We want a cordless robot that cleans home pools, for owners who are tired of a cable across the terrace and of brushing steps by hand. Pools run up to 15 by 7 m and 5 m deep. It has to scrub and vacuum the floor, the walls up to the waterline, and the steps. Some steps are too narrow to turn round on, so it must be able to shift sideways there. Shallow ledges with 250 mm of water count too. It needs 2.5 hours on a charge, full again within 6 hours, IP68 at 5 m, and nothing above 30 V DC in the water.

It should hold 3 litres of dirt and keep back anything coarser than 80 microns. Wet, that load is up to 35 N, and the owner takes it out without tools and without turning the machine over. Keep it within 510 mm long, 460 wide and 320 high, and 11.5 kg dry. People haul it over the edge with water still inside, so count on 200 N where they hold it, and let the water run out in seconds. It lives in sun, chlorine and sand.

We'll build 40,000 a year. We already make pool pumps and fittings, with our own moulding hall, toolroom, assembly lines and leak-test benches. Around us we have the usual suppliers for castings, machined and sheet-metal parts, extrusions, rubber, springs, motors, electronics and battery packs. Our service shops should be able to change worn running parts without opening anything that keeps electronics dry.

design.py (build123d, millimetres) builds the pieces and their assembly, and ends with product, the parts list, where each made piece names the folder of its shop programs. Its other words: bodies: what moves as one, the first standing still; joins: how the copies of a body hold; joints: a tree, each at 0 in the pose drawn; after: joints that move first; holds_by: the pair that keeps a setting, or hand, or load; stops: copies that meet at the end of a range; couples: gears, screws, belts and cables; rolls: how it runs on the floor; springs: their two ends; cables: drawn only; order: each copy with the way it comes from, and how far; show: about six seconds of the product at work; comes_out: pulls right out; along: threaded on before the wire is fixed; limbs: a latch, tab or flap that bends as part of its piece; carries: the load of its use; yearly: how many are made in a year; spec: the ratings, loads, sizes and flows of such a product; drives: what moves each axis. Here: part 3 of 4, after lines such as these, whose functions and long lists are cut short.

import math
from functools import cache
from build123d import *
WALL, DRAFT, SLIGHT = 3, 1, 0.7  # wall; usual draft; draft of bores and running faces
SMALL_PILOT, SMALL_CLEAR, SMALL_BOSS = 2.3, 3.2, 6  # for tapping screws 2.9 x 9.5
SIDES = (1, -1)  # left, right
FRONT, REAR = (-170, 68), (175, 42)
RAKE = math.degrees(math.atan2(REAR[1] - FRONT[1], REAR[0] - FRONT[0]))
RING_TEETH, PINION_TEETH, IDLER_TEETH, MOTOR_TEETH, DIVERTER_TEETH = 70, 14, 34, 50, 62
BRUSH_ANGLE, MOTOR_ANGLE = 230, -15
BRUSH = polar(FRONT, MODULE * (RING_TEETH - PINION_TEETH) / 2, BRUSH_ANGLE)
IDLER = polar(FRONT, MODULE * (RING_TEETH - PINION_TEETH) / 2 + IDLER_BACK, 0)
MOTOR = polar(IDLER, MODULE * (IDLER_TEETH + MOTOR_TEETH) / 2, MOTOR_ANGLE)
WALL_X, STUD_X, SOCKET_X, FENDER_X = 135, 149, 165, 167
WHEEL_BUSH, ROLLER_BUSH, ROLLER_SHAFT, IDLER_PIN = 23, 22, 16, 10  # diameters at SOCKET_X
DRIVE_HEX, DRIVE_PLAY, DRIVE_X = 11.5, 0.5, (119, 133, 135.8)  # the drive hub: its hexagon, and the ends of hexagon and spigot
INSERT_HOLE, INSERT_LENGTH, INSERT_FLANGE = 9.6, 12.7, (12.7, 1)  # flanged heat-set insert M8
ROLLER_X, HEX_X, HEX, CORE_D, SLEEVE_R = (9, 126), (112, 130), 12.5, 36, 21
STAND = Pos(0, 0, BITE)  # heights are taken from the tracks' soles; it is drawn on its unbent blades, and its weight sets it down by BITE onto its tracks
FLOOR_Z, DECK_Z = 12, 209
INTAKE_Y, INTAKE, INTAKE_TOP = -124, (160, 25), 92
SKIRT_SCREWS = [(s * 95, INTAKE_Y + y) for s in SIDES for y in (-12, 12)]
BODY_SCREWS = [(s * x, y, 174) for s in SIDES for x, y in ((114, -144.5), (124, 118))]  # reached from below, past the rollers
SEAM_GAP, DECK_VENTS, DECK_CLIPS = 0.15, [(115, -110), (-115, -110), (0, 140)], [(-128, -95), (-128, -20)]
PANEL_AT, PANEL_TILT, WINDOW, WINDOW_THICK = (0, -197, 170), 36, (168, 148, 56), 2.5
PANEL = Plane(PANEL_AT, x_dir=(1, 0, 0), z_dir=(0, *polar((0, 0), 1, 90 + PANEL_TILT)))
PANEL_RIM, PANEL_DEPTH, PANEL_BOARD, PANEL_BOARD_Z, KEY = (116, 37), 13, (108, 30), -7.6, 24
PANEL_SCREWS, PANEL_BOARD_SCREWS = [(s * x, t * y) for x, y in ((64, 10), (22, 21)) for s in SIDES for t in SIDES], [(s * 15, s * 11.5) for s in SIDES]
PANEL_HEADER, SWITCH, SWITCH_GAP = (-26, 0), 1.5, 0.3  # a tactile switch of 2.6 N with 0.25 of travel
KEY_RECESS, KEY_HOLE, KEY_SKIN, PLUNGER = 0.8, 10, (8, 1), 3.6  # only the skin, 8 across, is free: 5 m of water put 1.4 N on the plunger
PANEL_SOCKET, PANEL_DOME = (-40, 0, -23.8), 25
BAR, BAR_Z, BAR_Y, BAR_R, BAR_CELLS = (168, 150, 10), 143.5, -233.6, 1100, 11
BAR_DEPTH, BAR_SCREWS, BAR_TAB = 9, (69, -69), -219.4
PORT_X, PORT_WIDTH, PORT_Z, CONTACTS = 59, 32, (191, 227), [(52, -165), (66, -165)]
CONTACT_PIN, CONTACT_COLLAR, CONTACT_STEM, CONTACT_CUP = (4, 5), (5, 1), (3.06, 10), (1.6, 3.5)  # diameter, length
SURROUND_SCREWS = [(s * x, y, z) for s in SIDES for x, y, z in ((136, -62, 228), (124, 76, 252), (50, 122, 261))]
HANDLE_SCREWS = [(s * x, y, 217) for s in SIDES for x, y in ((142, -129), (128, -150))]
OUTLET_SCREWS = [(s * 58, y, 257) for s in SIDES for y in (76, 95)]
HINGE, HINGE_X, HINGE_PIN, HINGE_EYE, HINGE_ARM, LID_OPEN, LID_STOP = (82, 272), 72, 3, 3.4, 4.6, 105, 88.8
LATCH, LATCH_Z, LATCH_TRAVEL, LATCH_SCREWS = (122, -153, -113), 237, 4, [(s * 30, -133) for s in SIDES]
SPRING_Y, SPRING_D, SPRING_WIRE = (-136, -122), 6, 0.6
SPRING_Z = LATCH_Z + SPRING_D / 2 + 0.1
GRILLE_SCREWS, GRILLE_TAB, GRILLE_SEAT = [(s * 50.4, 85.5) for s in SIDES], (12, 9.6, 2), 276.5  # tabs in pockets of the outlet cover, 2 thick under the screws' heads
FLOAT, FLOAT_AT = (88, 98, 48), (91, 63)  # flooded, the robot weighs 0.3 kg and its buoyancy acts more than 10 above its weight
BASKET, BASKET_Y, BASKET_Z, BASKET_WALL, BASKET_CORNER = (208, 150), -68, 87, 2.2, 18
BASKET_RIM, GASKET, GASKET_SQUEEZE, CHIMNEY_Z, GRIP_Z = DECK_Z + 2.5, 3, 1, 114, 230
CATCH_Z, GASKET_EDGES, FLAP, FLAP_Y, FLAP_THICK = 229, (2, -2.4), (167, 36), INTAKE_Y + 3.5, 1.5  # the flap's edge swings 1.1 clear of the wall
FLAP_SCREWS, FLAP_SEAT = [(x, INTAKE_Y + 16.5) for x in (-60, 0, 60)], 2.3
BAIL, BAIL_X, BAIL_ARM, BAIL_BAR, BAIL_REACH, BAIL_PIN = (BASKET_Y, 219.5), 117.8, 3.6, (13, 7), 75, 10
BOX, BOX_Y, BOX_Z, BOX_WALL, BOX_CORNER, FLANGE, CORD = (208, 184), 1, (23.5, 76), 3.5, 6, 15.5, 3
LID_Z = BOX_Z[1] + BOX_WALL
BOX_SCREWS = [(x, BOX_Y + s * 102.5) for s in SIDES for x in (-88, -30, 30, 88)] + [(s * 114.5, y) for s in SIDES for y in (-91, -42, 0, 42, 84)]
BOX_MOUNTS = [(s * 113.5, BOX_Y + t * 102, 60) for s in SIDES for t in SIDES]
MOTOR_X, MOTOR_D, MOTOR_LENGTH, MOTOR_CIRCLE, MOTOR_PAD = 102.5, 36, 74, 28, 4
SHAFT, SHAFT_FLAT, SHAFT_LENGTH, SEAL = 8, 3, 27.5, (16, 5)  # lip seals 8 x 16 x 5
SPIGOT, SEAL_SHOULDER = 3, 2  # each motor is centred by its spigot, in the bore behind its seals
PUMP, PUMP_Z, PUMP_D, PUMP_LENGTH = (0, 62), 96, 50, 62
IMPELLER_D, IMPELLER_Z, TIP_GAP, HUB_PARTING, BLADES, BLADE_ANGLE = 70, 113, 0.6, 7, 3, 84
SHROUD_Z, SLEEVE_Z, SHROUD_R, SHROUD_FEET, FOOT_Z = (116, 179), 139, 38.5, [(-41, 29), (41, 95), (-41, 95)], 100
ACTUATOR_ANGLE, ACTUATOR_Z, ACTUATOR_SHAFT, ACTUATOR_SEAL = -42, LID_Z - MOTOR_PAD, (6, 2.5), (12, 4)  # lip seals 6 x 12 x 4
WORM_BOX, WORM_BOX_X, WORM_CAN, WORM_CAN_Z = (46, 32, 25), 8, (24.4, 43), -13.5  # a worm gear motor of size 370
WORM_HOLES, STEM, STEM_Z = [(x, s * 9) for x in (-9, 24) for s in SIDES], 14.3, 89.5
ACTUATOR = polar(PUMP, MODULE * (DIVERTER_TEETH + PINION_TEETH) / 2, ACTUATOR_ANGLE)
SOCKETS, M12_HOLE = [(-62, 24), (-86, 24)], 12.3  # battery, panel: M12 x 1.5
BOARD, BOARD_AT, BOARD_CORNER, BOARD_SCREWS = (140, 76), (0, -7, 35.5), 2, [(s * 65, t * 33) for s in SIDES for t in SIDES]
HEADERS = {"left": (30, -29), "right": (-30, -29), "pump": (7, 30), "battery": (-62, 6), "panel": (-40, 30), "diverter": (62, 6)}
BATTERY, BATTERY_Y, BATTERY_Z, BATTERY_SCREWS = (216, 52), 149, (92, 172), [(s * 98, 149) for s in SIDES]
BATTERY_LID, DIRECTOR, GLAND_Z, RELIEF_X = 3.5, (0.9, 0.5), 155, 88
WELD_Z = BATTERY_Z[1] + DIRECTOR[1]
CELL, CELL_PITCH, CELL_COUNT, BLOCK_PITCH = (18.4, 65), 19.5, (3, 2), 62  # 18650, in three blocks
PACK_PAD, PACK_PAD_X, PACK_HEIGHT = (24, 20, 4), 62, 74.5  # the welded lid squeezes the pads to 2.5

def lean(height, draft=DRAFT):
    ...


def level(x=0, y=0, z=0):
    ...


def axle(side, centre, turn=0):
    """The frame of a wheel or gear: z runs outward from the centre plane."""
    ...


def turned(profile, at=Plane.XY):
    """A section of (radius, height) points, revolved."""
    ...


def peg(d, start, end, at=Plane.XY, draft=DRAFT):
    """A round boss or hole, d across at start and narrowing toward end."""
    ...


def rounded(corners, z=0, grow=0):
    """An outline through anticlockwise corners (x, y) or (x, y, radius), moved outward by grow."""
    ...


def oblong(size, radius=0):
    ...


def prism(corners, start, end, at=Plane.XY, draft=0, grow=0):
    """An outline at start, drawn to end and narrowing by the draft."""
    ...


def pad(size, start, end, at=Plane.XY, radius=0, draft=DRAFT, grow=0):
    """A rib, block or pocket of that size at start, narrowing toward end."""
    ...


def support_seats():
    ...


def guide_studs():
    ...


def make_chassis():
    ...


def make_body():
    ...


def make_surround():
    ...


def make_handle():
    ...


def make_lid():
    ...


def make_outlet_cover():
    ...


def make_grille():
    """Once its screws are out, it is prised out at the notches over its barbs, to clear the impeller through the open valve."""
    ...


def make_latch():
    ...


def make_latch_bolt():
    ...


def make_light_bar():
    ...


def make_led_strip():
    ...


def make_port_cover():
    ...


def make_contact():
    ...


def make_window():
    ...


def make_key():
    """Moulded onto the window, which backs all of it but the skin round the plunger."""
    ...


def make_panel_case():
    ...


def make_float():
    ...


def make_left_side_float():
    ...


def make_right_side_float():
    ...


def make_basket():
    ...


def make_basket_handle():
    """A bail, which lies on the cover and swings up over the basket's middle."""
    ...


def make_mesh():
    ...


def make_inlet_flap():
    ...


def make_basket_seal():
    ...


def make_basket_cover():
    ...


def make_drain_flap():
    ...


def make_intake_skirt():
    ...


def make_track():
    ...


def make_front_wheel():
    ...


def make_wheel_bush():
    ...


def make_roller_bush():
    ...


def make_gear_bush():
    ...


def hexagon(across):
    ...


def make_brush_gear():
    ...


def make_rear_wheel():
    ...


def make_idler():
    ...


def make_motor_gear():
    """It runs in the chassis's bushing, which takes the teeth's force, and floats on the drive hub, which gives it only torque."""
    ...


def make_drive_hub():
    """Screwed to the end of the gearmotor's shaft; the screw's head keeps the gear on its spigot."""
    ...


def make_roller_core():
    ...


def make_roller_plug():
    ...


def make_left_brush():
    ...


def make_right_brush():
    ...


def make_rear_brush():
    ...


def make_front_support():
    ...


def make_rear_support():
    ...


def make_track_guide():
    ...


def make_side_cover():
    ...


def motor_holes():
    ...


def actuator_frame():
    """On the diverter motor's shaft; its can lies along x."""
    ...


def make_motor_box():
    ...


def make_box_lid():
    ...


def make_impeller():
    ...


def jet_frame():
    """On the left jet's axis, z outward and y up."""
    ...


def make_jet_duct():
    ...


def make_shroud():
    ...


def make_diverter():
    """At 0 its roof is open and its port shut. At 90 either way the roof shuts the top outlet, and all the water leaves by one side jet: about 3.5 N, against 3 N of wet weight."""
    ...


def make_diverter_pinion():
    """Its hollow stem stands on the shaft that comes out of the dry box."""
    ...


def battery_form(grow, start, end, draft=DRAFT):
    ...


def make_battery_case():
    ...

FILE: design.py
def make_battery_lid():
    """As moulded, standing on its energy director: the ultrasonic weld melts that ridge all round, and the lid sinks by its height onto the case."""
    with BuildPart() as lid:
        add([battery_form(0, WELD_Z, WELD_Z + BATTERY_LID), battery_form(-WALL - 0.1, WELD_Z, WELD_Z - 4) - battery_form(-WALL - 2.1, WELD_Z + 1, WELD_Z - 5, -DRAFT)])
        add(battery_form((DIRECTOR[0] - WALL) / 2, WELD_Z, BATTERY_Z[1], 35) - battery_form((-DIRECTOR[0] - WALL) / 2, WELD_Z, BATTERY_Z[1], -35))
        add(peg(M12_HOLE, WELD_Z + BATTERY_LID + 1, WELD_Z - 1, level(RELIEF_X, BATTERY_Y), 0), mode=Mode.SUBTRACT)
    return lid.part


def bare_board(size, holes, d):
    with BuildPart() as board:
        with BuildSketch():
            RectangleRounded(*size, BOARD_CORNER)
            with Locations(*holes):
                Circle(d / 2, mode=Mode.SUBTRACT)
        extrude(amount=1.6)
    return board.part


def make_main_board():
    return bare_board(BOARD, BOARD_SCREWS, SMALL_CLEAR)


def make_panel_board():
    return bare_board(PANEL_BOARD, PANEL_BOARD_SCREWS, 2.7)


# ---------------------------------------------------------------- bought parts
def pan_head(d, length, head, high, tip):
    """A cross-recessed pan head screw; tip is the radius and the length of its point."""
    with BuildPart() as screw:
        with BuildSketch(Plane.XZ):
            Polygon((0, -length), (tip[0], -length), (d / 2, tip[1] - length), (d / 2, 0), (head / 2, 0), (head / 2, 0.5 * high), (0.32 * head, high), (0, high), align=None)
        revolve(axis=Axis.Z)
        with BuildSketch(Plane.XY.offset(high)):
            Rectangle(0.5 * head, 0.12 * head)
            Rectangle(0.12 * head, 0.5 * head)
        extrude(amount=-0.5 * high, mode=Mode.SUBTRACT)
    return screw.part


def make_tapping_screw(d, length):
    return pan_head(d, length, 1.9 * d, 0.83 * d, (0.1 * d, 0.8 * d))


def make_shaft_screw():  # ISO 7045, M4 x 10
    return pan_head(4, 10, 8, 3.1, (1.56, 0.48))


def make_flanged_screw(d, length):  # ISO 7380-2
    flange, rim, dome, high, key = {3: (6.9, 0.7, 5.2, 1.65, 2), 4: (9.4, 0.8, 7.2, 2.2, 2.5)}[d]
    with BuildPart() as screw:
        add(turned([(0, -length), (0.4 * d, -length), (d / 2, 0.4 - length), (d / 2, 0), (flange / 2, 0), (flange / 2, rim), (dome / 2, rim), (d / 2, high), (0, high)]))
        add(prism(hexagon(key), 0.6, high + 1), mode=Mode.SUBTRACT)
    return screw.part


def make_ring(bore, d, length):
    with BuildPart() as ring:
        with BuildSketch():
            Circle(d / 2)
            Circle(bore / 2, mode=Mode.SUBTRACT)
        extrude(amount=length)
    return ring.part


def make_pin(d, length):
    with BuildPart() as pin:
        Cylinder(d / 2, length, align=(Align.CENTER, Align.CENTER, Align.MIN))
        chamfer(pin.edges().filter_by(GeomType.CIRCLE), d / 10)
    return pin.part


def make_shoulder_screw():  # ISO 7379, 10 x 30, M8
    with BuildPart() as screw:
        add(turned([(0, -43), (4, -43), (4, -30), (IDLER_PIN / 2, -30), (IDLER_PIN / 2, 0), (8, 0), (8, 7), (0, 7)]))
        add(prism(hexagon(5), 3, 7), mode=Mode.SUBTRACT)
    return screw.part


def make_insert():
    """Its knurl, 10.1 across, melts into the boss"""
    (flange, rim), body = INSERT_FLANGE, INSERT_HOLE / 2 + 0.04
    with BuildPart() as insert:
        add(turned([(4, 0), (flange / 2, 0), (flange / 2, -rim), (body, -rim), (body, 2 - INSERT_LENGTH), (body - 0.15, -INSERT_LENGTH), (4, -INSERT_LENGTH)]))
    return insert.part


def make_o_ring(bore, cord):
    with BuildPart() as ring:
        Torus((bore + cord) / 2, cord / 2)
    return ring.part


def make_cord(size, radius, grow, cord):
    """An O-ring as it lies in a groove round an oblong."""
    path = rounded(oblong(size, radius), 0, grow)
    with BuildPart() as ring:
        with BuildSketch(Plane(path @ 0, z_dir=path % 0)):
            Circle(cord / 2)
        sweep(path=path)
    return ring.part


def make_lip_seal(shaft, size):
    inner, outer, wide = shaft / 2, size[0] / 2, size[1]
    with BuildPart() as seal:
        add(turned([(inner + 0.3, 0), (outer, 0), (outer, wide), (outer - 1, wide), (outer - 1, 1.5), (inner + 1.2, 1.5), (inner + 1, wide - 0.6), (inner - 0.1, wide - 1), (inner - 0.1, wide - 1.8)]))
    return seal.part


def spigot(shaft, seal):
    """What centres a motor in its gland, 0.1 under the bore."""
    inner, outer = shaft / 2 + 0.05, seal[0] / 2 - SEAL_SHOULDER - 0.05
    return turned([(inner, 0), (outer, 0), (outer, SPIGOT - 0.5), (outer - 0.5, SPIGOT), (inner, SPIGOT)])


def make_motor(d, length, gearbox):
    """A motor's case below its face; gearbox is the length of its first section."""
    with BuildPart() as motor:
        add(turned([(SHAFT / 2 + 0.05, 0), (d / 2 - 0.5, 0), (d / 2, -0.5), (d / 2, -gearbox), (d / 2 - 0.6, -gearbox), (d / 2 - 0.6, -gearbox - 1), (d / 2, -gearbox - 1), (d / 2, 8 - length),
                    (d / 2 - 1, 8 - length), (d / 2 - 1.5, -length), (0, -length), (0, -12), (SHAFT / 2 + 0.05, -12)]))
        add(spigot(SHAFT, SEAL))
        add([peg(3, 0, -7, level(*p), 0) for p in motor_holes()], mode=Mode.SUBTRACT)
    return motor.part


def make_worm_motor():
    end = WORM_BOX_X + WORM_BOX[0] / 2
    with BuildPart() as motor:
        add([pad(WORM_BOX[:2], 0, -WORM_BOX[2], level(WORM_BOX_X), 2, 0), peg(WORM_CAN[0], end, end + WORM_CAN[1], Plane.YZ * Pos(0, WORM_CAN_Z), 0), spigot(ACTUATOR_SHAFT[0], ACTUATOR_SEAL)])
        add([peg(ACTUATOR_SHAFT[0] + 0.1, 0, -12, draft=0), *(peg(3, 0, -7, level(*p), 0) for p in WORM_HOLES)], mode=Mode.SUBTRACT)
    return motor.part


def sealed_shaft(d, flat, flat_length):
    """A lip seal slides over its lead-in and up the ramp of its flat, whose edges are broken."""
    root = SHAFT_LENGTH - flat_length
    ramp = prism([(flat, SHAFT_LENGTH), (flat, root), (d / 2, root - (d / 2 - flat) / math.tan(math.radians(30))), (d / 2, SHAFT_LENGTH)], -d, d, Plane.XZ)
    return turned([(0, -11.9), (d / 2, -11.9), (d / 2, SHAFT_LENGTH - 1.4), (d / 2 - 0.7, SHAFT_LENGTH), (0, SHAFT_LENGTH)]) - ramp


def make_motor_shaft():
    with BuildPart() as shaft:
        add(sealed_shaft(SHAFT, SHAFT_FLAT, 11.5))
        add(peg(4, SHAFT_LENGTH, SHAFT_LENGTH - 9, draft=0), mode=Mode.SUBTRACT)
    return shaft.part


def make_actuator_shaft():
    with BuildPart() as shaft:
        add(sealed_shaft(*ACTUATOR_SHAFT, 14))
    return shaft.part


def make_socket():
    with BuildPart() as socket:
        add([turned([(0, -11), (6, -11), (6, 0), (0, 0)]), prism(hexagon(15), 0, 3), turned([(0, 3), (6, 3), (6, 12), (4.2, 12), (4.2, 5), (0, 5)])])
        add(peg(5, -11, 4, draft=0), mode=Mode.SUBTRACT)  # behind the contacts
        add(pad((1.4, 1.4), 5, 12, level(3.8, 0), draft=0))  # key
    return socket.part


def make_plug():
    with BuildPart() as plug:
        add(turned([(6, 3.5), (7.4, 3.5), (7.4, 15), (6.4, 16), (5.6, 28), (4.2, 34), (3.1, 34), (3.1, 12), (6, 12)]))
    return plug.part


def make_socket_nut():
    with BuildPart() as nut:
        with BuildSketch():
            RegularPolygon(9, 6, major_radius=False)
            Circle(6, mode=Mode.SUBTRACT)
        extrude(amount=6)
    return nut.part


def make_gland():
    with BuildPart() as gland:
        add([turned([(0, -10), (6, -10), (6, 5.5), (8.4, 5.5), (8.4, 16), (6, 22), (0, 22)]), prism(hexagon(15), 0, 3.5)])
        add(peg(6.2, -10, 22, draft=0), mode=Mode.SUBTRACT)
    return gland.part


def make_relief_valve():
    with BuildPart() as valve:
        add([turned([(0, -10), (6, -10), (6, 3), (7.8, 3), (7.8, 6.5), (6.5, 7.5), (0, 7.5)]), prism(hexagon(17), 0, 3)])
        add(peg(7, -10, 2, draft=0), mode=Mode.SUBTRACT)
    return valve.part


def make_pack():
    size, blocks = (CELL_PITCH * CELL_COUNT[0], CELL_PITCH * CELL_COUNT[1] + 4), GridLocations(BLOCK_PITCH, 0, 3, 1).local_locations
    with BuildPart() as pack:
        with BuildSketch():
            with Locations(*blocks):
                RectangleRounded(*size, 4)
        extrude(amount=1.5)  # cell holders
        with BuildSketch(Plane.XY.offset(1.5)):
            with Locations(*blocks):
                with GridLocations(CELL_PITCH, CELL_PITCH, *CELL_COUNT):
                    Circle(CELL[0] / 2)
        extrude(amount=CELL[1])
        add([pad((size[0] + 2 * BLOCK_PITCH, size[1]), CELL[1] + 1.5, CELL[1] + 3, radius=4, draft=0), pad((70, 34), CELL[1] + 3, CELL[1] + 7, draft=0)])  # upper holder, protection board
        add([pad(PACK_PAD[:2], CELL[1] + 3, PACK_HEIGHT, level(s * PACK_PAD_X), draft=0, grow=1) for s in SIDES])
    return pack.part


def make_pack_pad():
    with BuildPart() as foam:
        Box(*PACK_PAD, align=(Align.CENTER, Align.CENTER, Align.MAX))
    return foam.part


def make_desiccant():
    with BuildPart() as sachet:
        add(pad((40, 24), 0, 8, radius=3, draft=15))
    return sachet.part


# ---------------------------------------------------------------- where the copies stand
def on_axle(centre, turn=0, x=0):
    return [Location(axle(s, centre, turn)) * Pos(0, 0, x) for s in SIDES]


def from_below(x, y, z):
    return Pos(x, y, z) * Rot(180, 0, 0)


def in_ring(angle):
    """How far a pinion is turned that meshes with the wheel's ring at that angle."""
    return angle + (RAKE - angle) * RING_TEETH / PINION_TEETH


MOTOR_TURN = MOTOR_ANGLE + 180 + 180 / MOTOR_TEETH + (MOTOR_ANGLE - in_ring(0)) * IDLER_TEETH / MOTOR_TEETH
PINION_TURN = ACTUATOR_ANGLE + 180 + 180 / PINION_TEETH + ACTUATOR_ANGLE * DIVERTER_TEETH / PINION_TEETH
ROLLERS = [(BRUSH, in_ring(BRUSH_ANGLE)), (REAR, RAKE)]
MOTOR_FACES = [*on_axle(MOTOR, 0, MOTOR_X), Pos(*PUMP, PUMP_Z)]
WORM_FACE = Location(actuator_frame().offset(ACTUATOR_Z))
SEALED_SCREWS = [face * Pos(*p, MOTOR_PAD) for face, places in (*((face, motor_holes()) for face in MOTOR_FACES), (WORM_FACE, WORM_HOLES)) for p in places]
SOCKET_FACES = [*(Pos(*p, LID_Z) for p in SOCKETS), Location(PANEL) * from_below(*PANEL_SOCKET)]
GLAND = Plane((lean(BATTERY_Z[1] - GLAND_Z) - BATTERY[0] / 2, BATTERY_Y, GLAND_Z), x_dir=(0, 1, 0), z_dir=(-1, 0, -lean(1)))


def on_rollers(x=0):
    return [place for centre, turn in ROLLERS for place in on_axle(centre, turn, x)]


if __name__ == "__main__":
    screw, small_screw, tiny_screw = make_tapping_screw(4.2, 13), make_tapping_screw(2.9, 9.5), make_tapping_screw(2.2, 6.5)
    motor_screw, hub_screw, drive_hub, gear_bush = make_flanged_screw(3, 10), make_flanged_screw(4, 12), make_drive_hub(), make_gear_bush()
    track, front_wheel, rear_wheel, wheel_bush, roller_bush = make_track(), make_front_wheel(), make_rear_wheel(), make_wheel_bush(), make_roller_bush()
    brush_gear, idler, motor_gear, guide, side_cover = make_brush_gear(), make_idler(), make_motor_gear(), make_track_guide(), make_side_cover()
    core, roller_plug, rear_brush, block, contact = make_roller_core(), make_roller_plug(), make_rear_brush(), make_float(), make_contact()
    gearmotor, shaft, lip_seal, o_ring = make_motor(MOTOR_D, MOTOR_LENGTH, 34), make_motor_shaft(), make_lip_seal(SHAFT, SEAL), make_o_ring(3, 1)
    inner_ring, outer_ring, roller_pin, hinge_pin = make_ring(8, 10.6, 5), make_ring(10.7, 16, 5), make_pin(SHAFT, 24), make_pin(HINGE_PIN, 12)
    socket, plug, socket_nut, axle_screw, insert = make_socket(), make_plug(), make_socket_nut(), make_shoulder_screw(), make_insert()
    small_seal, bail_pin, pack_pad = make_lip_seal(ACTUATOR_SHAFT[0], ACTUATOR_SEAL), make_pin(HINGE_PIN, BAIL_PIN), make_pack_pad()
    duct, panel = make_jet_duct(), Location(PANEL)
    assembly = Compound(children=[
        STAND * make_chassis(),  # Chassis-1
        STAND * make_body(),  # Body-1
        STAND * make_surround(),  # Top surround-1
        STAND * make_handle(),  # Handle-1
        STAND * make_outlet_cover(),  # Outlet cover-1
        STAND * make_grille(),  # Grille-1
        *[STAND * Pos(*p, GRILLE_SEAT + GRILLE_TAB[2]) * small_screw for p in GRILLE_SCREWS],  # Grille screw
        STAND * make_lid(),  # Lid-1
        STAND * make_latch(),  # Latch-1
        STAND * make_latch_bolt(),  # Latch bolt-1
        STAND * Pos(0, SPRING_Y[0], SPRING_Z) * Rot(-90, 0, 0) * make_ring(SPRING_D - 2 * SPRING_WIRE, SPRING_D, SPRING_Y[1] - SPRING_Y[0]),  # Latch spring-1
        *[STAND * from_below(*p, LATCH_Z - WALL - 3.05) * small_screw for p in LATCH_SCREWS],  # Latch screw
        *[STAND * p * hinge_pin for p in on_axle(HINGE, 0, HINGE_X - 6)],  # Hinge pin
        STAND * make_light_bar(),  # Light bar-1
        *[STAND * Pos(x, BAR_TAB, BAR_Z) * Rot(-90, 0, 0) * small_screw for x in BAR_SCREWS],  # Light bar screw
        STAND * make_led_strip(),  # LED strip-1
        STAND * make_port_cover(),  # Port cover-1
        *[STAND * Pos(*p, PORT_Z[0]) * contact for p in CONTACTS],  # Charging contact
        STAND * panel * make_window(),  # Control window-1
        STAND * panel * make_key(),  # Key-1
        STAND * panel * Pos(0, 0, PANEL_BOARD_Z) * make_panel_board(),  # Panel board-1
        *[STAND * panel * from_below(*p, PANEL_BOARD_Z) * tiny_screw for p in PANEL_BOARD_SCREWS],  # Panel board screw
        STAND * panel * make_panel_case(),  # Panel case-1
        STAND * panel * Pos(0, 0, -PANEL_DEPTH - 0.4) * make_cord(PANEL_RIM, 4, -1.45, 1.5),  # Panel seal-1
        *[STAND * panel * from_below(*p, -PANEL_DEPTH - 2.8) * small_screw for p in PANEL_SCREWS],  # Panel screw
        *[STAND * Pos(s * FLOAT_AT[0], FLOAT_AT[1], DECK_Z) * block for s in SIDES],  # Float
        STAND * make_left_side_float(),  # Left side float-1
        STAND * make_right_side_float(),  # Right side float-1
        *[STAND * from_below(x, y, z - WALL) * screw for x, y, z in SURROUND_SCREWS],  # Surround screw
        *[STAND * from_below(x, y, z - WALL) * screw for x, y, z in HANDLE_SCREWS],  # Handle screw
        *[STAND * from_below(x, y, z - WALL) * screw for x, y, z in OUTLET_SCREWS],  # Outlet screw
        *[STAND * from_below(x, y, z - WALL) * screw for x, y, z in BODY_SCREWS],  # Body screw
        STAND * make_basket(),  # Basket-1
        STAND * make_mesh(),  # Filter mesh-1
        STAND * Pos(0, 0, CHIMNEY_Z) * make_inlet_flap(),  # Inlet flap-1
        *[STAND * Pos(*p, CHIMNEY_Z + FLAP_THICK) * small_screw for p in FLAP_SCREWS],  # Flap screw
        STAND * Pos(0, BASKET_Y, BASKET_RIM) * make_basket_seal(),  # Basket seal-1
        STAND * make_basket_cover(),  # Basket cover-1
        STAND * make_basket_handle(),  # Basket handle-1
        *[STAND * p * bail_pin for p in on_axle(BAIL, 0, BAIL_X - BAIL_PIN / 2)],  # Basket pin
        STAND * make_drain_flap(),  # Drain flap-1
        STAND * make_intake_skirt(),  # Intake skirt-1
        *[STAND * from_below(*p, FLOOR_Z - 2.5) * screw for p in SKIRT_SCREWS],  # Skirt screw
        *[STAND * p * track for p in on_axle(FRONT, RAKE)],  # Track
        *[STAND * p * front_wheel for p in on_axle(FRONT, RAKE)],  # Front wheel
        *[STAND * p * wheel_bush for p in on_axle(FRONT)],  # Wheel bushing
        *[STAND * p * screw for p in on_axle(FRONT, 0, STUD_X + WALL)],  # Wheel screw
        *[STAND * p * rear_wheel for p in on_axle(REAR, RAKE)],  # Rear wheel
        *[STAND * p * brush_gear for p in on_axle(*ROLLERS[0])],  # Brush gear
        *[STAND * p * idler for p in on_axle(IDLER, in_ring(0))],  # Idler
        *[STAND * p * axle_screw for p in on_axle(IDLER, 0, STUD_X + 30)],  # Idler screw
        *[STAND * p * insert for p in on_axle(IDLER, 0, STUD_X)],  # Idler insert
        *[STAND * p * motor_gear for p in on_axle(MOTOR, MOTOR_TURN)],  # Motor gear
        *[STAND * p * gear_bush for p in on_axle(MOTOR)],  # Gear bushing
        *[STAND * p * drive_hub for p in on_axle(MOTOR, MOTOR_TURN)],  # Drive hub
        *[STAND * p * hub_screw for p in on_axle(MOTOR, MOTOR_TURN, DRIVE_X[2])],  # Hub screw
        *[STAND * p * guide for p in on_axle(FRONT, RAKE)],  # Track guide
        *[STAND * p * screw for c in guide_studs() for p in on_axle(c, 0, STUD_X + WALL)],  # Guide screw
        *[STAND * p * side_cover for p in on_axle(FRONT, RAKE)],  # Side cover

        STAND * on_rollers()[0] * make_left_brush(),  # Left brush-1
        STAND * on_rollers()[1] * make_right_brush(),  # Right brush-1
        *[STAND * p * rear_brush for p in on_rollers()[2:]],  # Rear brush
        *[STAND * p * core for p in on_rollers()],  # Roller core
        *[STAND * p * roller_plug for p in on_rollers()],  # Roller plug
        *[STAND * p * roller_bush for c in (BRUSH, REAR) for p in on_axle(c)],  # Roller bushing
        *[STAND * p * screw for p in on_rollers(HEX_X[0] + WALL)],  # Roller screw
        *[STAND * p * inner_ring for p in on_rollers(ROLLER_X[0] - 2.5)],  # Bearing inner ring
        *[STAND * p * outer_ring for p in on_rollers(ROLLER_X[0] - 2.5)],  # Bearing outer ring
        STAND * on_axle(BRUSH)[0] * make_front_support(),  # Front support-1
        STAND * on_axle(REAR)[0] * make_rear_support(),  # Rear support-1
        *[STAND * on_axle(c, 0, -12)[0] * roller_pin for c in (BRUSH, REAR)],  # Roller pin
        *[STAND * from_below(x, y, z - WALL) * screw for x, y, z in support_seats()],  # Support screw
        STAND * make_motor_box(),  # Motor box-1
        STAND * make_box_lid(),  # Box lid-1
        STAND * Pos(0, BOX_Y, BOX_Z[1] - 0.8) * make_cord(BOX, BOX_CORNER, 3.8, CORD),  # Box seal-1
        *[STAND * Pos(*p, LID_Z) * screw for p in BOX_SCREWS],  # Box screw
        *[STAND * from_below(x, y, z - WALL) * screw for x, y, z in BOX_MOUNTS],  # Mount screw
        *[STAND * p * gearmotor for p in MOTOR_FACES[:2]],  # Gearmotor
        *[STAND * p * shaft for p in on_axle(MOTOR, MOTOR_TURN, MOTOR_X)],  # Gearmotor shaft
        STAND * MOTOR_FACES[2] * make_motor(PUMP_D, PUMP_LENGTH, 8),  # Pump motor-1
        STAND * MOTOR_FACES[2] * shaft,  # Pump shaft-1
        *[STAND * p * Pos(0, 0, MOTOR_PAD + k * SEAL[1]) * lip_seal for p in MOTOR_FACES for k in (0, 1)],  # Shaft seal
        *[STAND * p * motor_screw for p in SEALED_SCREWS],  # Motor screw
        *[STAND * p * Pos(0, 0, -0.4) * o_ring for p in SEALED_SCREWS],  # Screw seal
        STAND * MOTOR_FACES[2] * Pos(0, 0, SHAFT_LENGTH + WALL) * make_shaft_screw(),  # Shaft screw-1
        STAND * Pos(*BOARD_AT) * make_main_board(),  # Main board-1
        *[STAND * Pos(*BOARD_AT) * Pos(*p, 1.6) * small_screw for p in BOARD_SCREWS],  # Board screw
        STAND * Pos(76, 75, BOX_Z[0] + BOX_WALL) * make_desiccant(),  # Desiccant-1
        *[STAND * p * socket for p in SOCKET_FACES],  # Socket
        *[STAND * p * Pos(0, 0, -wall - 6) * socket_nut for p, wall in zip(SOCKET_FACES, (BOX_WALL, BOX_WALL, 2.8))],  # Socket nut
        *[STAND * p * plug for p in SOCKET_FACES],  # Plug
        STAND * Pos(*PUMP, IMPELLER_Z) * make_impeller(),  # Impeller-1
        STAND * make_shroud(),  # Shroud-1
        *[STAND * Pos(*p, FOOT_Z + WALL) * screw for p in SHROUD_FEET],  # Shroud screw
        *[STAND * Pos(*PUMP) * Rot(0, 0, a) * Pos(0, -PUMP[1]) * Location(jet_frame()) * duct for a in (0, 180)],  # Jet duct
        STAND * Pos(*PUMP) * make_diverter(),  # Diverter-1
        STAND * Pos(*ACTUATOR) * Rot(0, 0, PINION_TURN) * make_diverter_pinion(),  # Diverter pinion-1
        STAND * WORM_FACE * make_worm_motor(),  # Diverter motor-1
        STAND * Pos(*ACTUATOR, ACTUATOR_Z) * Rot(0, 0, PINION_TURN) * make_actuator_shaft(),  # Diverter shaft-1
        *[STAND * WORM_FACE * Pos(0, 0, MOTOR_PAD + k * ACTUATOR_SEAL[1]) * small_seal for k in (0, 1)],  # Diverter seal
        STAND * make_battery_case(),  # Battery case-1
        STAND * make_battery_lid(),  # Battery lid-1
        STAND * Pos(0, BATTERY_Y, BATTERY_Z[0] + WALL) * make_pack(),  # Battery pack-1
        *[STAND * Pos(s * PACK_PAD_X, BATTERY_Y, WELD_Z) * pack_pad for s in SIDES],  # Pack pad
        STAND * Location(GLAND) * make_gland(),  # Cable gland-1
        STAND * Pos(RELIEF_X, BATTERY_Y, WELD_Z + BATTERY_LID) * make_relief_valve(),  # Relief valve-1
        *[STAND * p * socket_nut for p in (Location(GLAND.offset(-WALL - 6.02)), Pos(RELIEF_X, BATTERY_Y, WELD_Z - 6))],  # Battery nut
        *[STAND * from_below(*p, BATTERY_Z[0] - WALL) * screw for p in BATTERY_SCREWS],  # Battery screw
    ])


# ---------------------------------------------------------------- the product
NAVY, BLUE, GREY, SLATE, BLACK, WHITE, RUBBER = "#14293a plastic", "#2fa6ea plastic", "#56666e plastic", "#2b3238 plastic", "#1c1e21 plastic", "#e4e4de plastic", "black rubber"
ACETAL, STAINLESS = "acetal (POM)", "stainless steel 316"
MADE = {
    "Chassis": ("ABS", NAVY), "Body": ("ASA", NAVY), "Top surround": ("ASA", BLUE), "Handle": ("ASA", BLUE), "Outlet cover": ("ASA", BLUE), "Grille": ("ASA", BLUE),
    "Lid": ("PC", "#8d949a plastic"), "Latch": ("ASA", "#8d949a plastic"), "Latch bolt": (ACETAL, BLACK), "Latch spring": ("stainless steel 304", "stainless steel"),
    "Light bar": ("PC", "clear"), "Port cover": ("rubber EPDM", NAVY), "Charging contact": ("titanium grade 2", "titanium"),
    "Control window": ("PC", "#0c1219 plastic"), "Key": ("TPE", "#2c4252 plastic"), "Panel board": ("FR4", "green"), "Panel case": ("ABS", BLACK), "Float": ("foam", WHITE), "Left side float": ("foam", WHITE), "Right side float": ("foam", WHITE),
    "Basket": ("PP", SLATE), "Inlet flap": ("rubber EPDM", RUBBER), "Basket seal": ("foam", BLACK), "Basket cover": ("PP", SLATE), "Basket handle": (ACETAL, WHITE),
    "Drain flap": ("rubber EPDM", RUBBER), "Intake skirt": ("TPE", BLACK), "Track": ("TPU", GREY), "Front wheel": (ACETAL, BLACK), "Wheel bushing": (ACETAL, WHITE),
    "Rear wheel": (ACETAL, BLACK), "Brush gear": (ACETAL, WHITE), "Idler": (ACETAL, WHITE), "Motor gear": (ACETAL, WHITE), "Track guide": (ACETAL, BLACK),
    "Side cover": ("ASA", "#4a4f52 plastic"), "Left brush": ("TPE", GREY), "Right brush": ("TPE", GREY), "Rear brush": ("TPE", GREY), "Roller core": (ACETAL, BLACK),
    "Roller plug": (ACETAL, GREY), "Roller bushing": (ACETAL, WHITE), "Front support": (ACETAL, GREY), "Rear support": (ACETAL, GREY),
    "Gear bushing": ("HDPE", WHITE), "Drive hub": (STAINLESS, "stainless steel"),
    "Motor box": ("PBT-GF30", BLACK), "Box lid": ("PBT-GF30", BLACK), "Main board": ("FR4", "green"), "Impeller": ("PP-GF30", "#e6cf8a plastic"), "Shroud": ("ABS", BLACK),
    "Jet duct": ("ABS", BLACK), "Diverter": (ACETAL, WHITE), "Diverter pinion": (ACETAL, WHITE), "Battery case": ("ABS V0", BLACK), "Battery lid": ("ABS V0", BLACK),
}
STANDARD = {
    "TAPPING 4.2x13": ("Surround screw", "Handle screw", "Outlet screw", "Body screw", "Skirt screw", "Wheel screw", "Guide screw", "Roller screw", "Support screw",
                       "Box screw", "Mount screw", "Shroud screw", "Battery screw"),
    "TAPPING 2.9x9.5": ("Latch screw", "Light bar screw", "Panel screw", "Flap screw", "Board screw", "Grille screw"), "TAPPING 2.2x6.5": ("Panel board screw",),
    "ISO4035 M12x1.5": ("Socket nut", "Battery nut"), "ISO2338 8x24": ("Roller pin",), "BEARING 688": ("Bearing inner ring", "Bearing outer ring"),
}
GEARMOTOR = "brushless planetary gear motor 36 mm, 24 V 12 W, 30:1, 0.8 N m, with driver and Hall encoder"
PUMP_MOTOR = "brushless motor 50 mm, 24 V 50 W, 2700 rpm, 0.17 N m, with driver and Hall encoder"
DIVERTER_MOTOR = "worm gear motor 46 x 32, size 370, 24 V 3 W, 90:1, 66 rpm, 0.12 N m, with encoder and suppression capacitors"
DRIVE_RATIO = RING_TEETH / PINION_TEETH


def thread(male, d, pitch, start, end, at=(0, 0)):
    return {"male": male, "d": d, "pitch": pitch, "from": [*at, start], "to": [*at, end]}


def unit(name, material, finish, grams, *threads):
    return {"bought": name, "material": material, "finish": finish, "grams": grams, **({"threads": list(threads)} if threads else {})}


def copies(name, *numbers):
    return [f"{name}-{k}" for k in numbers]


def first(count, name):
    return copies(name, *range(1, count + 1))


def put(names, way, travel=30):
    return {"put": names if isinstance(names, list) else [names], "from": list(way), "travel": travel}


def standing(*point):
    return list(STAND.position + Vector(*point))


def hinge(name, at, axis, on="frame", **more):
    return {"name": name, "type": "hinge", "on": on, "moves": name, "at": standing(*at), "axis": list(axis), **more}


def lead(d, *points, finish=RUBBER):
    """A cable on the frame through points."""
    spots = [Vector(p) for p in points]
    ways = [(spots[min(k + 1, len(spots) - 1)] - spots[max(k - 1, 0)]).normalized() for k in range(len(spots))]
    return {"d": d, "finish": finish, "through": [["frame", standing(*p), list(way)] for p, way in zip(spots, ways)]}


UP, DOWN, ACROSS, NORMAL = (0, 0, 1), (0, 0, -1), (1, 0, 0), tuple(PANEL.z_dir)
BEHIND = tuple(-PANEL.z_dir)
HANDS = [(1, "left", 1), (2, "right", -1)]  # number of the copy, name, side
FACE_THREADS = [thread(False, 3, 0.5, 0, -7, p) for p in motor_holes()]
SHAFT_THREAD = thread(False, 4, 0.7, SHAFT_LENGTH, SHAFT_LENGTH - 9)


def roller_steps(k, sleeve_copy, side):
    inward = (-side, 0, 0)
    return {"group": f"roller {k}", "steps": [{"put": [f"Roller core-{k}"]}, put(sleeve_copy, (side, 0, 0), 130), put(f"Roller plug-{k}", inward),
                                              put([f"Bearing inner ring-{k}", f"Bearing outer ring-{k}"], inward)]}


def roller_pair(name, support_copy, pin, left, right):
    return [roller_steps(*left, 1), roller_steps(*right, -1),
            {"group": name, "steps": [{"put": [support_copy]}, put(f"Roller pin-{pin}", ACROSS), put(f"@roller {left[0]}", ACROSS), put(f"@roller {right[0]}", (-1, 0, 0))]},
            put(f"@{name}", DOWN, 90), put(copies("Support screw", 2 * pin - 1, 2 * pin), DOWN, 80)]


def motor_steps(k, out, seals=None):
    """The screws of motor k from outside, and then its seals, over a fitting sleeve."""
    four = range(4 * k - 3, 4 * k + 1)
    return [put(copies("Screw seal", *four), out), put(copies("Motor screw", *four), out), *(put(seal, out) for seal in seals or copies("Shaft seal", 2 * k - 1, 2 * k))]


def drive_steps(k, side):
    out = (side, 0, 0)
    return [put(f"Gear bushing-{k}", out, 50), put(f"Drive hub-{k}", out, 60), put(f"Motor gear-{k}", out, 70), put(f"Hub screw-{k}", out, 70), put(f"Idler insert-{k}", out), put(f"Idler-{k}", out), put(f"Idler screw-{k}", out, 50)]


def track_steps(k, side):
    out = (side, 0, 0)
    return [put(copies("Roller bushing", k, k + 2), out, 60), put(f"Brush gear-{k}", out, 80), put(f"Roller screw-{k}", out, 90), put(f"Track guide-{k}", out, 50),
            put(copies("Guide screw", k, k + 2), out, 60),
            {"group": f"track {k}", "steps": [{"put": [f"Track-{k}"]}, put([f"Front wheel-{k}", f"Rear wheel-{k}"], out, 110)]}, put(f"@track {k}", out, 100),
            put(f"Wheel bushing-{k}", out, 70), put([f"Wheel screw-{k}", f"Roller screw-{k + 2}"], out, 110), put(f"Side cover-{k}", out, 40)]


def on_panel(x, y, z):
    return tuple(PANEL.from_local_coords((x, y, z)))


def into(header, along=0):
    """The last two points of a lead that is plugged into the main board."""
    return [(BOARD_AT[0] + HEADERS[header][0], BOARD_AT[1] + HEADERS[header][1] + along, BOARD_AT[2] + up) for up in (19, 1.6)]


def plugged(k):
    """The last points of a cable, through plug k to its socket's contacts."""
    return [tuple((SOCKET_FACES[k] * Pos(0, 0, out)).position) for out in (42, 34, 5)]


def tail(k):
    """The first points of the lead behind socket k."""
    return [tuple((SOCKET_FACES[k] * Pos(0, 0, out)).position) for out in (4, -11)]


def moved(points, by):
    return [tuple(Vector(p) + by) for p in points]


def through_clip(x, y, z):
    return [(x, y - 6, z), (x, y + 6, z)]


BATTERY_PITCH = 3.96  # JST VH header
SPLICE = [(-84, -168, 102), (-105, -168, 113)]  # moulded onto the harness
HARNESS = [(-127, -165, 138), (-138, -150, 170), (-131, -122, 194), *(p for x, y in DECK_CLIPS for p in through_clip(x, y, DECK_Z - 12))]
CHARGE_PLUG, BAR_PLUG = [(10, -164, 150), (-25, -164, 150)], [(0, -196, 112), (-35, -196, 112)]
# Slack: 370 of the harness lie in a loop behind the basket, so that it is plugged in with the upper body held 250 above the chassis.
# The leads from the box lid are 190 to 210 long, so that they are plugged in with the lid stood on edge beside the box.
HARNESS_SLACK = [(-133, 16, 195), (-148, 52, 188), (-143, 88, 187), (-117, 102, 187), (-90, 110, 187), (-66, 96, 186), (-66, 70, 187), (-88, 58, 188), (-112, 50, 184), (-119, 32, 172), (-104, 22, 160), (-89, 23, 143)]
SLACK = {
    "battery": [(-62, 24, 63), (-67, 17, 54), (-82, 6, 50), (-94, -12, 50), (-88, -33, 54), (-66, -39, 60), (-44, -32, 64), (-38, -14, 65), (-50, -3, 66)],
    "panel": [(-87, 28, 56), (-92, 50, 46), (-88, 74, 46), (-68, 84, 48), (-52, 76, 52), (-52, 60, 58), (-55, 44, 64), (-47, 28, 65)],
    "pump": [(-34, 54, 46), (-31, 39, 56), (-24, 16, 62), (-26, -10, 62), (-10, -28, 62), (12, -20, 64), (13, 2, 66), (8, 17, 65)],
    "diverter": [(90, 64, 41), (94, 45, 42), (95, 15, 46), (92, -20, 52), (76, -38, 58), (56, -34, 64), (48, -18, 66), (56, -4, 66)],
    "key": [(-40, -4, -10.6), (-43, -10, -10.4), (-49, -10, -10.4), (-52, -4, -10.4), (-52, 6, -10.4), (-47, 12, -10.4), (-39, 10, -10.4), (-35, 3, -10), (-30, 0, -9.8), (PANEL_HEADER[0] + 1.5, 0, PANEL_BOARD_Z - 1)],
}
product = {
    "name": "Cordless robotic pool cleaner, an underwater crawler on tracks",
    "yearly": 40000,
    "pieces": {
        **{name: {"folder": name.lower().replace(" ", "_"), "material": material, "finish": finish} for name, (material, finish) in MADE.items()},
        **{name: {"bought": size, "material": STAINLESS, "finish": "stainless steel"} for size, names in STANDARD.items() for name in names},
        "Screw seal": {"bought": "ORING 3x1", "material": "rubber EPDM"},
        "Box seal": unit("O-ring 253 x 3, EPDM", "rubber EPDM", RUBBER, 7),
        "Panel seal": unit("O-ring 90 x 1.5, EPDM", "rubber EPDM", RUBBER, 1),
        "Shaft seal": unit("rotary shaft lip seal 8 x 16 x 5, NBR, stainless spring", "rubber NBR", RUBBER, 1.2),
        "Diverter seal": unit("rotary shaft lip seal 6 x 12 x 4, NBR, stainless spring", "rubber NBR", RUBBER, 0.6),
        "Cable gland": unit("cable gland M12 x 1.5 for cable of 3.5 to 7, IP68 at 5 bar, with face seal and strain relief", "PA6", BLACK, 4, thread(True, 12, 1.5, 0, -10)),
        "Relief valve": unit("battery pressure relief valve M12 x 1.5, opens outward at 0.3 bar, IP68, with face seal", "PA6", BLACK, 4, thread(True, 12, 1.5, 0, -10)),
        "Pack pad": unit("self-adhesive foam pad 24 x 20 x 4", "foam", BLACK, 0.3),
        "Idler insert": unit("flanged heat-set threaded insert M8 x 12.7 for a 9.6 hole, A4", STAINLESS, "stainless steel", 3.2, thread(False, 8, 1.25, 0, -INSERT_LENGTH)),
        "Idler screw": unit("shoulder screw ISO 7379 10 x 30, M8, A4, nylon patch", STAINLESS, "stainless steel", 33, thread(True, 8, 1.25, -30, -43)),
        "Motor screw": unit("flanged button head screw ISO 7380-2 M3 x 10, A4, nylon patch", STAINLESS, "stainless steel", 0.9, thread(True, 3, 0.5, 0, -10)),
        "Hub screw": unit("flanged button head screw ISO 7380-2 M4 x 12, A4, nylon patch", STAINLESS, "stainless steel", 1.9, thread(True, 4, 0.7, 0, -12)),
        "Shaft screw": unit("pan head screw ISO 7045 M4 x 10, A4, nylon patch", STAINLESS, "stainless steel", 1.9, thread(True, 4, 0.7, 0, -10)),
        "Hinge pin": unit("coiled spring pin ISO 8750 3 x 12, A4, 3.2 across when free", STAINLESS, "stainless steel", 0.5),
        "Basket pin": unit("coiled spring pin ISO 8750 3 x 10, A4, 3.2 across when free", STAINLESS, "stainless steel", 0.4),
        "Filter mesh": unit("polypropylene filter mesh sleeve, 70 um", "PP", WHITE, 8),
        "LED strip": unit("potted LED strip, 9 blue LEDs, 5 V 0.5 W, IP68", "PVC", "#b9c4f5 plastic", 5),
        "Desiccant": unit("silica gel sachet 5 g", "card", "#c9a06a plastic", 5),
        "Gearmotor": unit(GEARMOTOR, "steel", "zinc steel", 420, *FACE_THREADS),
        "Gearmotor shaft": unit(GEARMOTOR, STAINLESS, "stainless steel", 15, SHAFT_THREAD),
        "Pump motor": unit(PUMP_MOTOR, "steel", "blackened steel", 560, *FACE_THREADS),
        "Pump shaft": unit(PUMP_MOTOR, STAINLESS, "stainless steel", 15, SHAFT_THREAD),
        "Diverter motor": unit(DIVERTER_MOTOR, "steel", "zinc steel", 160, *(thread(False, 3, 0.5, 0, -7, p) for p in WORM_HOLES)),
        "Diverter shaft": unit(DIVERTER_MOTOR, STAINLESS, "stainless steel", 8),
        "Socket": unit("keyed panel socket M12, IP68, with face seal", "PA6-GF30", BLACK, 8, thread(True, 12, 1.5, 0, -11), thread(True, 12, 1, 3, 12)),
        "Plug": unit("keyed cable plug M12, IP68", "TPU", BLACK, 10, thread(False, 12, 1, 3.5, 12)),
        "Battery pack": unit("lithium-ion battery pack 6S3P 18650, 21.6 V 9.6 Ah, 207 Wh, with protection board and thermistor", "steel", "#3d8f5a plastic", 920),
    },
    "bodies": {
        "frame": ["Chassis-1"],
        **{f"{hand} wheel": [f"Front wheel-{k}"] for k, hand, s in HANDS},
        **{f"{hand} idler": [f"Idler-{k}"] for k, hand, s in HANDS},
        **{f"{hand} motor": [f"Motor gear-{k}", f"Drive hub-{k}", f"Gearmotor shaft-{k}", f"Hub screw-{k}"] for k, hand, s in HANDS},
        **{f"{hand} brush": [f"{hand.title()} brush-1", f"Brush gear-{k}", *(f"{n}-{k}" for n in ("Roller core", "Roller plug", "Roller screw", "Bearing outer ring"))] for k, hand, s in HANDS},
        **{f"{hand} rear wheel": [f"Rear wheel-{k}", f"Rear brush-{k}", *(f"{n}-{k + 2}" for n in ("Roller core", "Roller plug", "Roller screw", "Bearing outer ring"))] for k, hand, s in HANDS},
        "impeller": ["Impeller-1", "Pump shaft-1", "Shaft screw-1"],
        "diverter": ["Diverter-1"],
        "diverter motor": ["Diverter pinion-1", "Diverter shaft-1"],
        "lid": ["Lid-1", "Latch spring-1"],
        "latch": ["Latch-1", "Latch bolt-1", *first(2, "Latch screw")],
        "basket": ["Basket-1", "Filter mesh-1", "Inlet flap-1", *first(3, "Flap screw"), "Basket seal-1", "Basket cover-1", *first(2, "Basket pin")],
        "basket handle": ["Basket handle-1"],
    },
    "joins": [
        *([f"Shaft seal-{k}", "Motor box-1" if k < 5 else "Box lid-1", "press"] for k in range(1, 7)),
        *([f"{a}-{k}", b or f"{c}-{k}", "press"] for k in range(1, 5) for a, b, c in (("Roller bushing", "Chassis-1", ""), ("Roller plug", "", "Roller core"), ("Bearing outer ring", "", "Roller plug"))),
        *([f"Bearing inner ring-{k}", f"Roller pin-{(k + 1) // 2}", "press"] for k in range(1, 5)),
        *([a, f"Roller core-{k}", "press"] for k, a in enumerate(("Left brush-1", "Right brush-1", *first(2, "Rear brush")), 1)),
        *([f"{a}-{k}", b, "press"] for k in (1, 2) for a, b in (("Hinge pin", "Outlet cover-1"), ("Charging contact", "Body-1"), ("Charging contact", "Port cover-1"), ("Float", "Body-1"), ("Jet duct", "Shroud-1"), ("Idler insert", "Chassis-1"))),
        *([f"{a}-{k}", b, how] for k in (1, 2) for a, b, how in (("Gear bushing", "Chassis-1", "press"), ("Diverter seal", "Box lid-1", "press"), ("Basket pin", "Basket-1", "press"), ("Pack pad", "Battery lid-1", "glue"))),
        *([f"Side cover-{k}", f"Track guide-{k}", "snap"] for k in (1, 2)),
        ["Roller pin-1", "Front support-1", "press"], ["Roller pin-2", "Rear support-1", "press"], ["Diverter pinion-1", "Diverter shaft-1", "press"],
        ["Left side float-1", "Body-1", "press"], ["Right side float-1", "Body-1", "press"],
        ["LED strip-1", "Light bar-1", "glue"], ["Key-1", "Control window-1", "overmould"], ["Desiccant-1", "Motor box-1", "rests"],
        ["Grille-1", "Outlet cover-1", "snap"], ["Battery lid-1", "Battery case-1", "weld"],
        ["Filter mesh-1", "Basket-1", "weld"], ["Basket cover-1", "Basket-1", "snap"], ["Drain flap-1", "Chassis-1", "snap"],
    ],
    "joints": [
        *(hinge(f"{hand} {name}", (s * x, *centre), ACROSS) for k, hand, s in HANDS
          for name, x, centre in (("wheel", 182, FRONT), ("idler", 164, IDLER), ("motor", MOTOR_X, MOTOR), ("brush", STUD_X, BRUSH), ("rear wheel", STUD_X, REAR))),
        hinge("impeller", (*PUMP, PUMP_Z), UP),
        hinge("diverter", (*PUMP, SHROUD_Z[1]), UP, range=[-90, 90]),
        hinge("diverter motor", (*ACTUATOR, ACTUATOR_Z), UP),
        hinge("lid", (0, *HINGE), (-1, 0, 0), range=[0, LID_OPEN], after={"latch": LATCH_TRAVEL}, holds_by="hand"),
        {"name": "latch", "type": "slide", "on": "lid", "moves": "latch", "at": standing(0, LATCH_SCREWS[0][1], LATCH_Z), "axis": [0, 1, 0], "range": [0, LATCH_TRAVEL]},
        {"name": "basket", "type": "slide", "on": "frame", "moves": "basket", "at": standing(0, BASKET_Y, DECK_Z), "axis": list(UP), "range": [0, 190], "comes_out": True, "holds_by": "hand",
         "after": {"latch": LATCH_TRAVEL, "lid": LID_OPEN}},
        hinge("basket handle", (0, *BAIL), ACROSS, "basket", range=[0, 180], after={"latch": LATCH_TRAVEL, "lid": LID_OPEN}, holds_by="hand"),
    ],
    "stops": [{"joint": "lid", "at": LID_OPEN, "between": ["Lid-1", "Outlet cover-1"]}],
    "limbs": [{"name": "inlet flap", "of": "Inlet flap-1", "box": [[-90, INTAKE_Y - 20, -1], [90, INTAKE_Y + 9, 3]], "at": standing(0, INTAKE_Y + 9, CHIMNEY_Z + FLAP_THICK), "axis": [-1, 0, 0], "range": [0, 70]},
              {"name": "key", "of": "Key-1", "box": [[-3, -3, -7], [3, 3, 5]], "at": standing(*on_panel(-KEY_SKIN[0] / 2, 0, WINDOW_THICK)), "axis": list(PANEL.y_dir), "range": [0, 8]}],
    "couples": [
        *({"follows": f"{hand} idler", "drive": f"{hand} wheel", "ratio": DRIVE_RATIO, "between": [f"Idler-{k}", f"Front wheel-{k}"]} for k, hand, s in HANDS),
        *({"follows": f"{hand} motor", "drive": f"{hand} idler", "ratio": -IDLER_TEETH / MOTOR_TEETH, "between": [f"Motor gear-{k}", f"Idler-{k}"]} for k, hand, s in HANDS),
        *({"follows": f"{hand} brush", "drive": f"{hand} wheel", "ratio": DRIVE_RATIO, "between": [f"Brush gear-{k}", f"Front wheel-{k}"]} for k, hand, s in HANDS),
        *({"follows": f"{hand} rear wheel", "drive": f"{hand} wheel", "between": [f"Rear wheel-{k}", f"Front wheel-{k}"], "belt": f"Track-{k}"} for k, hand, s in HANDS),
        {"follows": "diverter motor", "drive": "diverter", "ratio": -DIVERTER_TEETH / PINION_TEETH, "between": ["Diverter pinion-1", "Diverter-1"]},
    ],
    "drives": [
        *({"joint": f"{hand} wheel", "by": [f"Gearmotor-{k}", f"Gearmotor shaft-{k}"], "rated": 2.4, "peak": 4, "speed": 180} for k, hand, s in HANDS),
        {"joint": "impeller", "by": ["Pump motor-1", "Pump shaft-1"], "rated": 0.15, "peak": 0.3, "speed": 14400},  # 2400 rpm on the pack's 21.6 V: about 14 m3/h
        {"joint": "diverter", "by": ["Diverter motor-1", "Diverter shaft-1"], "rated": 0.4, "peak": 0.8, "speed": 90},
    ],
    "springs": [{"copy": "Latch spring-1", "from": ["lid", standing(0, SPRING_Y[1], SPRING_Z)], "to": ["latch", standing(0, SPRING_Y[0], SPRING_Z)]}],
    # Rails. VBAT: battery pack, 21.6 V (18 to 25.2), 3.2 A mean and 8 A peak, through socket 1 and the board's fuse.
    #   VMOT: VBAT through the board's high-side switch and shunt. The key opens it through a flip-flop, at any depth and without the controller, which opens it too on stall, low voltage, running in air and cycle end.
    #   5 V: step-down converter, 0.5 A, for the Hall sensors, the panel and the light bar.  3.3 V: linear regulators, for controllers and the inertial sensor.
    #   The key or the charger starts the converter, and the controller holds it on until the cycle or the charge ends; off, the robot takes about 50 uA.
    #   Charging: contacts, 25.2 V 2 A, through socket 2, a 2.5 A fuse, a switch, and a diode that keeps the contacts dead in the water.
    #   The switch is open unless the controller finds the right charger, and the cells between 0 and 45 C.
    # Loads. Gearmotors, 0.6 A and 2 A peak each, and pump motor, 2.3 A and 4 A peak: their own drivers, fed and commanded from J3, J4 and J5 inside the box.
    #   Diverter motor, 0.3 A peak, with its encoder: the board's H bridge, from J6 inside the box.  Key, lamps and radio: the panel board, through sockets 2 and 3.
    #   LED strip, 0.1 A: the main board's low-side switch, through socket 2.
    #   The strip's lead goes through the light bar's slot with its plug on; the contacts' leads are crimped on after the contacts are pressed in.
    "cables": [
        lead(6, *(tuple(GLAND.offset(out).origin) for out in (-10, 20, 25)), (-147, 141, 156), (-152, 122, 159), (-142, 98, 164), (-120, 74, 171), (-90, 48, 172), (-68, 29, 152), *plugged(0)),
        lead(6, *plugged(2)[::-1], (-45, -153, 104), (-57, -155, 96), (-71, -163, 96), SPLICE[0]),
        lead(12, *SPLICE),
        lead(6, SPLICE[1], *HARNESS, *HARNESS_SLACK, *plugged(1)),
        *(lead(2, (x, y, PORT_Z[0] - CONTACT_STEM[1]), (x, y, 168), (x - 14, y + 1, 151 + 2 * s), (CHARGE_PLUG[0][0], CHARGE_PLUG[0][1], CHARGE_PLUG[0][2] + 1.5 * s)) for s, (x, y) in zip((1, -1), CONTACTS)),
        lead(8, *CHARGE_PLUG), lead(4, CHARGE_PLUG[1], (-46, -160, 146), (-60, -162, 126), (-69, -166, 108), SPLICE[0]),
        lead(3.5, (30, BAR_Y + 7, BAR_Z), (30, -221.5, BAR_Z - 1), (29, -214, 132), (18, -199, 115), BAR_PLUG[0]),
        lead(8, *BAR_PLUG), lead(3.5, BAR_PLUG[1], (-54, -191, 107), (-69, -177, 101), SPLICE[0]),
        *(lead(2, *((x, BATTERY_Y + s * y, z) for x, y, z in ((-35, 12, 165), (-50, 14, 165.5), (-86, 14, 165.5), (-93.5, 10, 163.5), (-95.5, 5, 158), (-97.7, 1.3, GLAND_Z))), finish=colour) for s, colour in zip(SIDES, ("red plastic", RUBBER))),
        lead(1.1, *((x, BATTERY_Y + y, z) for x, y, z in ((-35, 15.5, 165), (-50, 16.5, 165.5), (-86, 16.5, 165.5), (-94, 11, 166), (-96, 3, 161), (-97.7, 0, GLAND_Z + 2))), finish="white plastic"),  # thermistor
        *(lead(1.1, *(on_panel(*p) for p in moved([(*PANEL_SOCKET[:2], PANEL_SOCKET[2] + up) for up in (-4, 9)] + SLACK["key"], (0, 0, 0.6 * s))), finish=colour) for s, colour in zip(SIDES, ("red plastic", RUBBER))),
        *(lead(4, (s * (MOTOR_X - MOTOR_LENGTH), *MOTOR), (s * 16, MOTOR[0] + 3, MOTOR[1] + 2), (s * 18, -44, 58), *into(hand)) for k, hand, s in HANDS),  # sleeved, several cores, as are the next three
        lead(4, (-PUMP_D / 2, PUMP[1], 42), *SLACK["pump"], *into("pump")),
        lead(4, tuple((WORM_FACE * Pos(68, 0, WORM_CAN_Z - WORM_CAN[0] / 2)).position), *SLACK["diverter"], *into("diverter")),
        lead(4, *tail(1), *SLACK["panel"], *into("panel")),
        *(lead(1.9, *moved(tail(0), (x, y, 0)), *moved(SLACK["battery"], (x, y, 2 * pin)), *into("battery", pin * BATTERY_PITCH), finish=colour)
          for pin, x, y, colour in ((-1, -1.1, -0.8, "red plastic"), (0, 1.1, -0.8, RUBBER), (1, 0, 1.2, "white plastic"))),  # plus, minus, thermistor
    ],
    "order": [
        {"put": ["Chassis-1"]}, put("Drain flap-1", DOWN), put("Intake skirt-1", DOWN), put(first(4, "Skirt screw"), DOWN),
        {"group": "box lid", "steps": [{"put": ["Box lid-1"]}, put(["Pump motor-1", "Pump shaft-1"], DOWN, 100), *motor_steps(3, UP),
                                       put(["Diverter motor-1", "Diverter shaft-1"], DOWN, 90), *motor_steps(4, UP, first(2, "Diverter seal")), put(first(2, "Socket"), UP), put(first(2, "Socket nut"), DOWN)]},
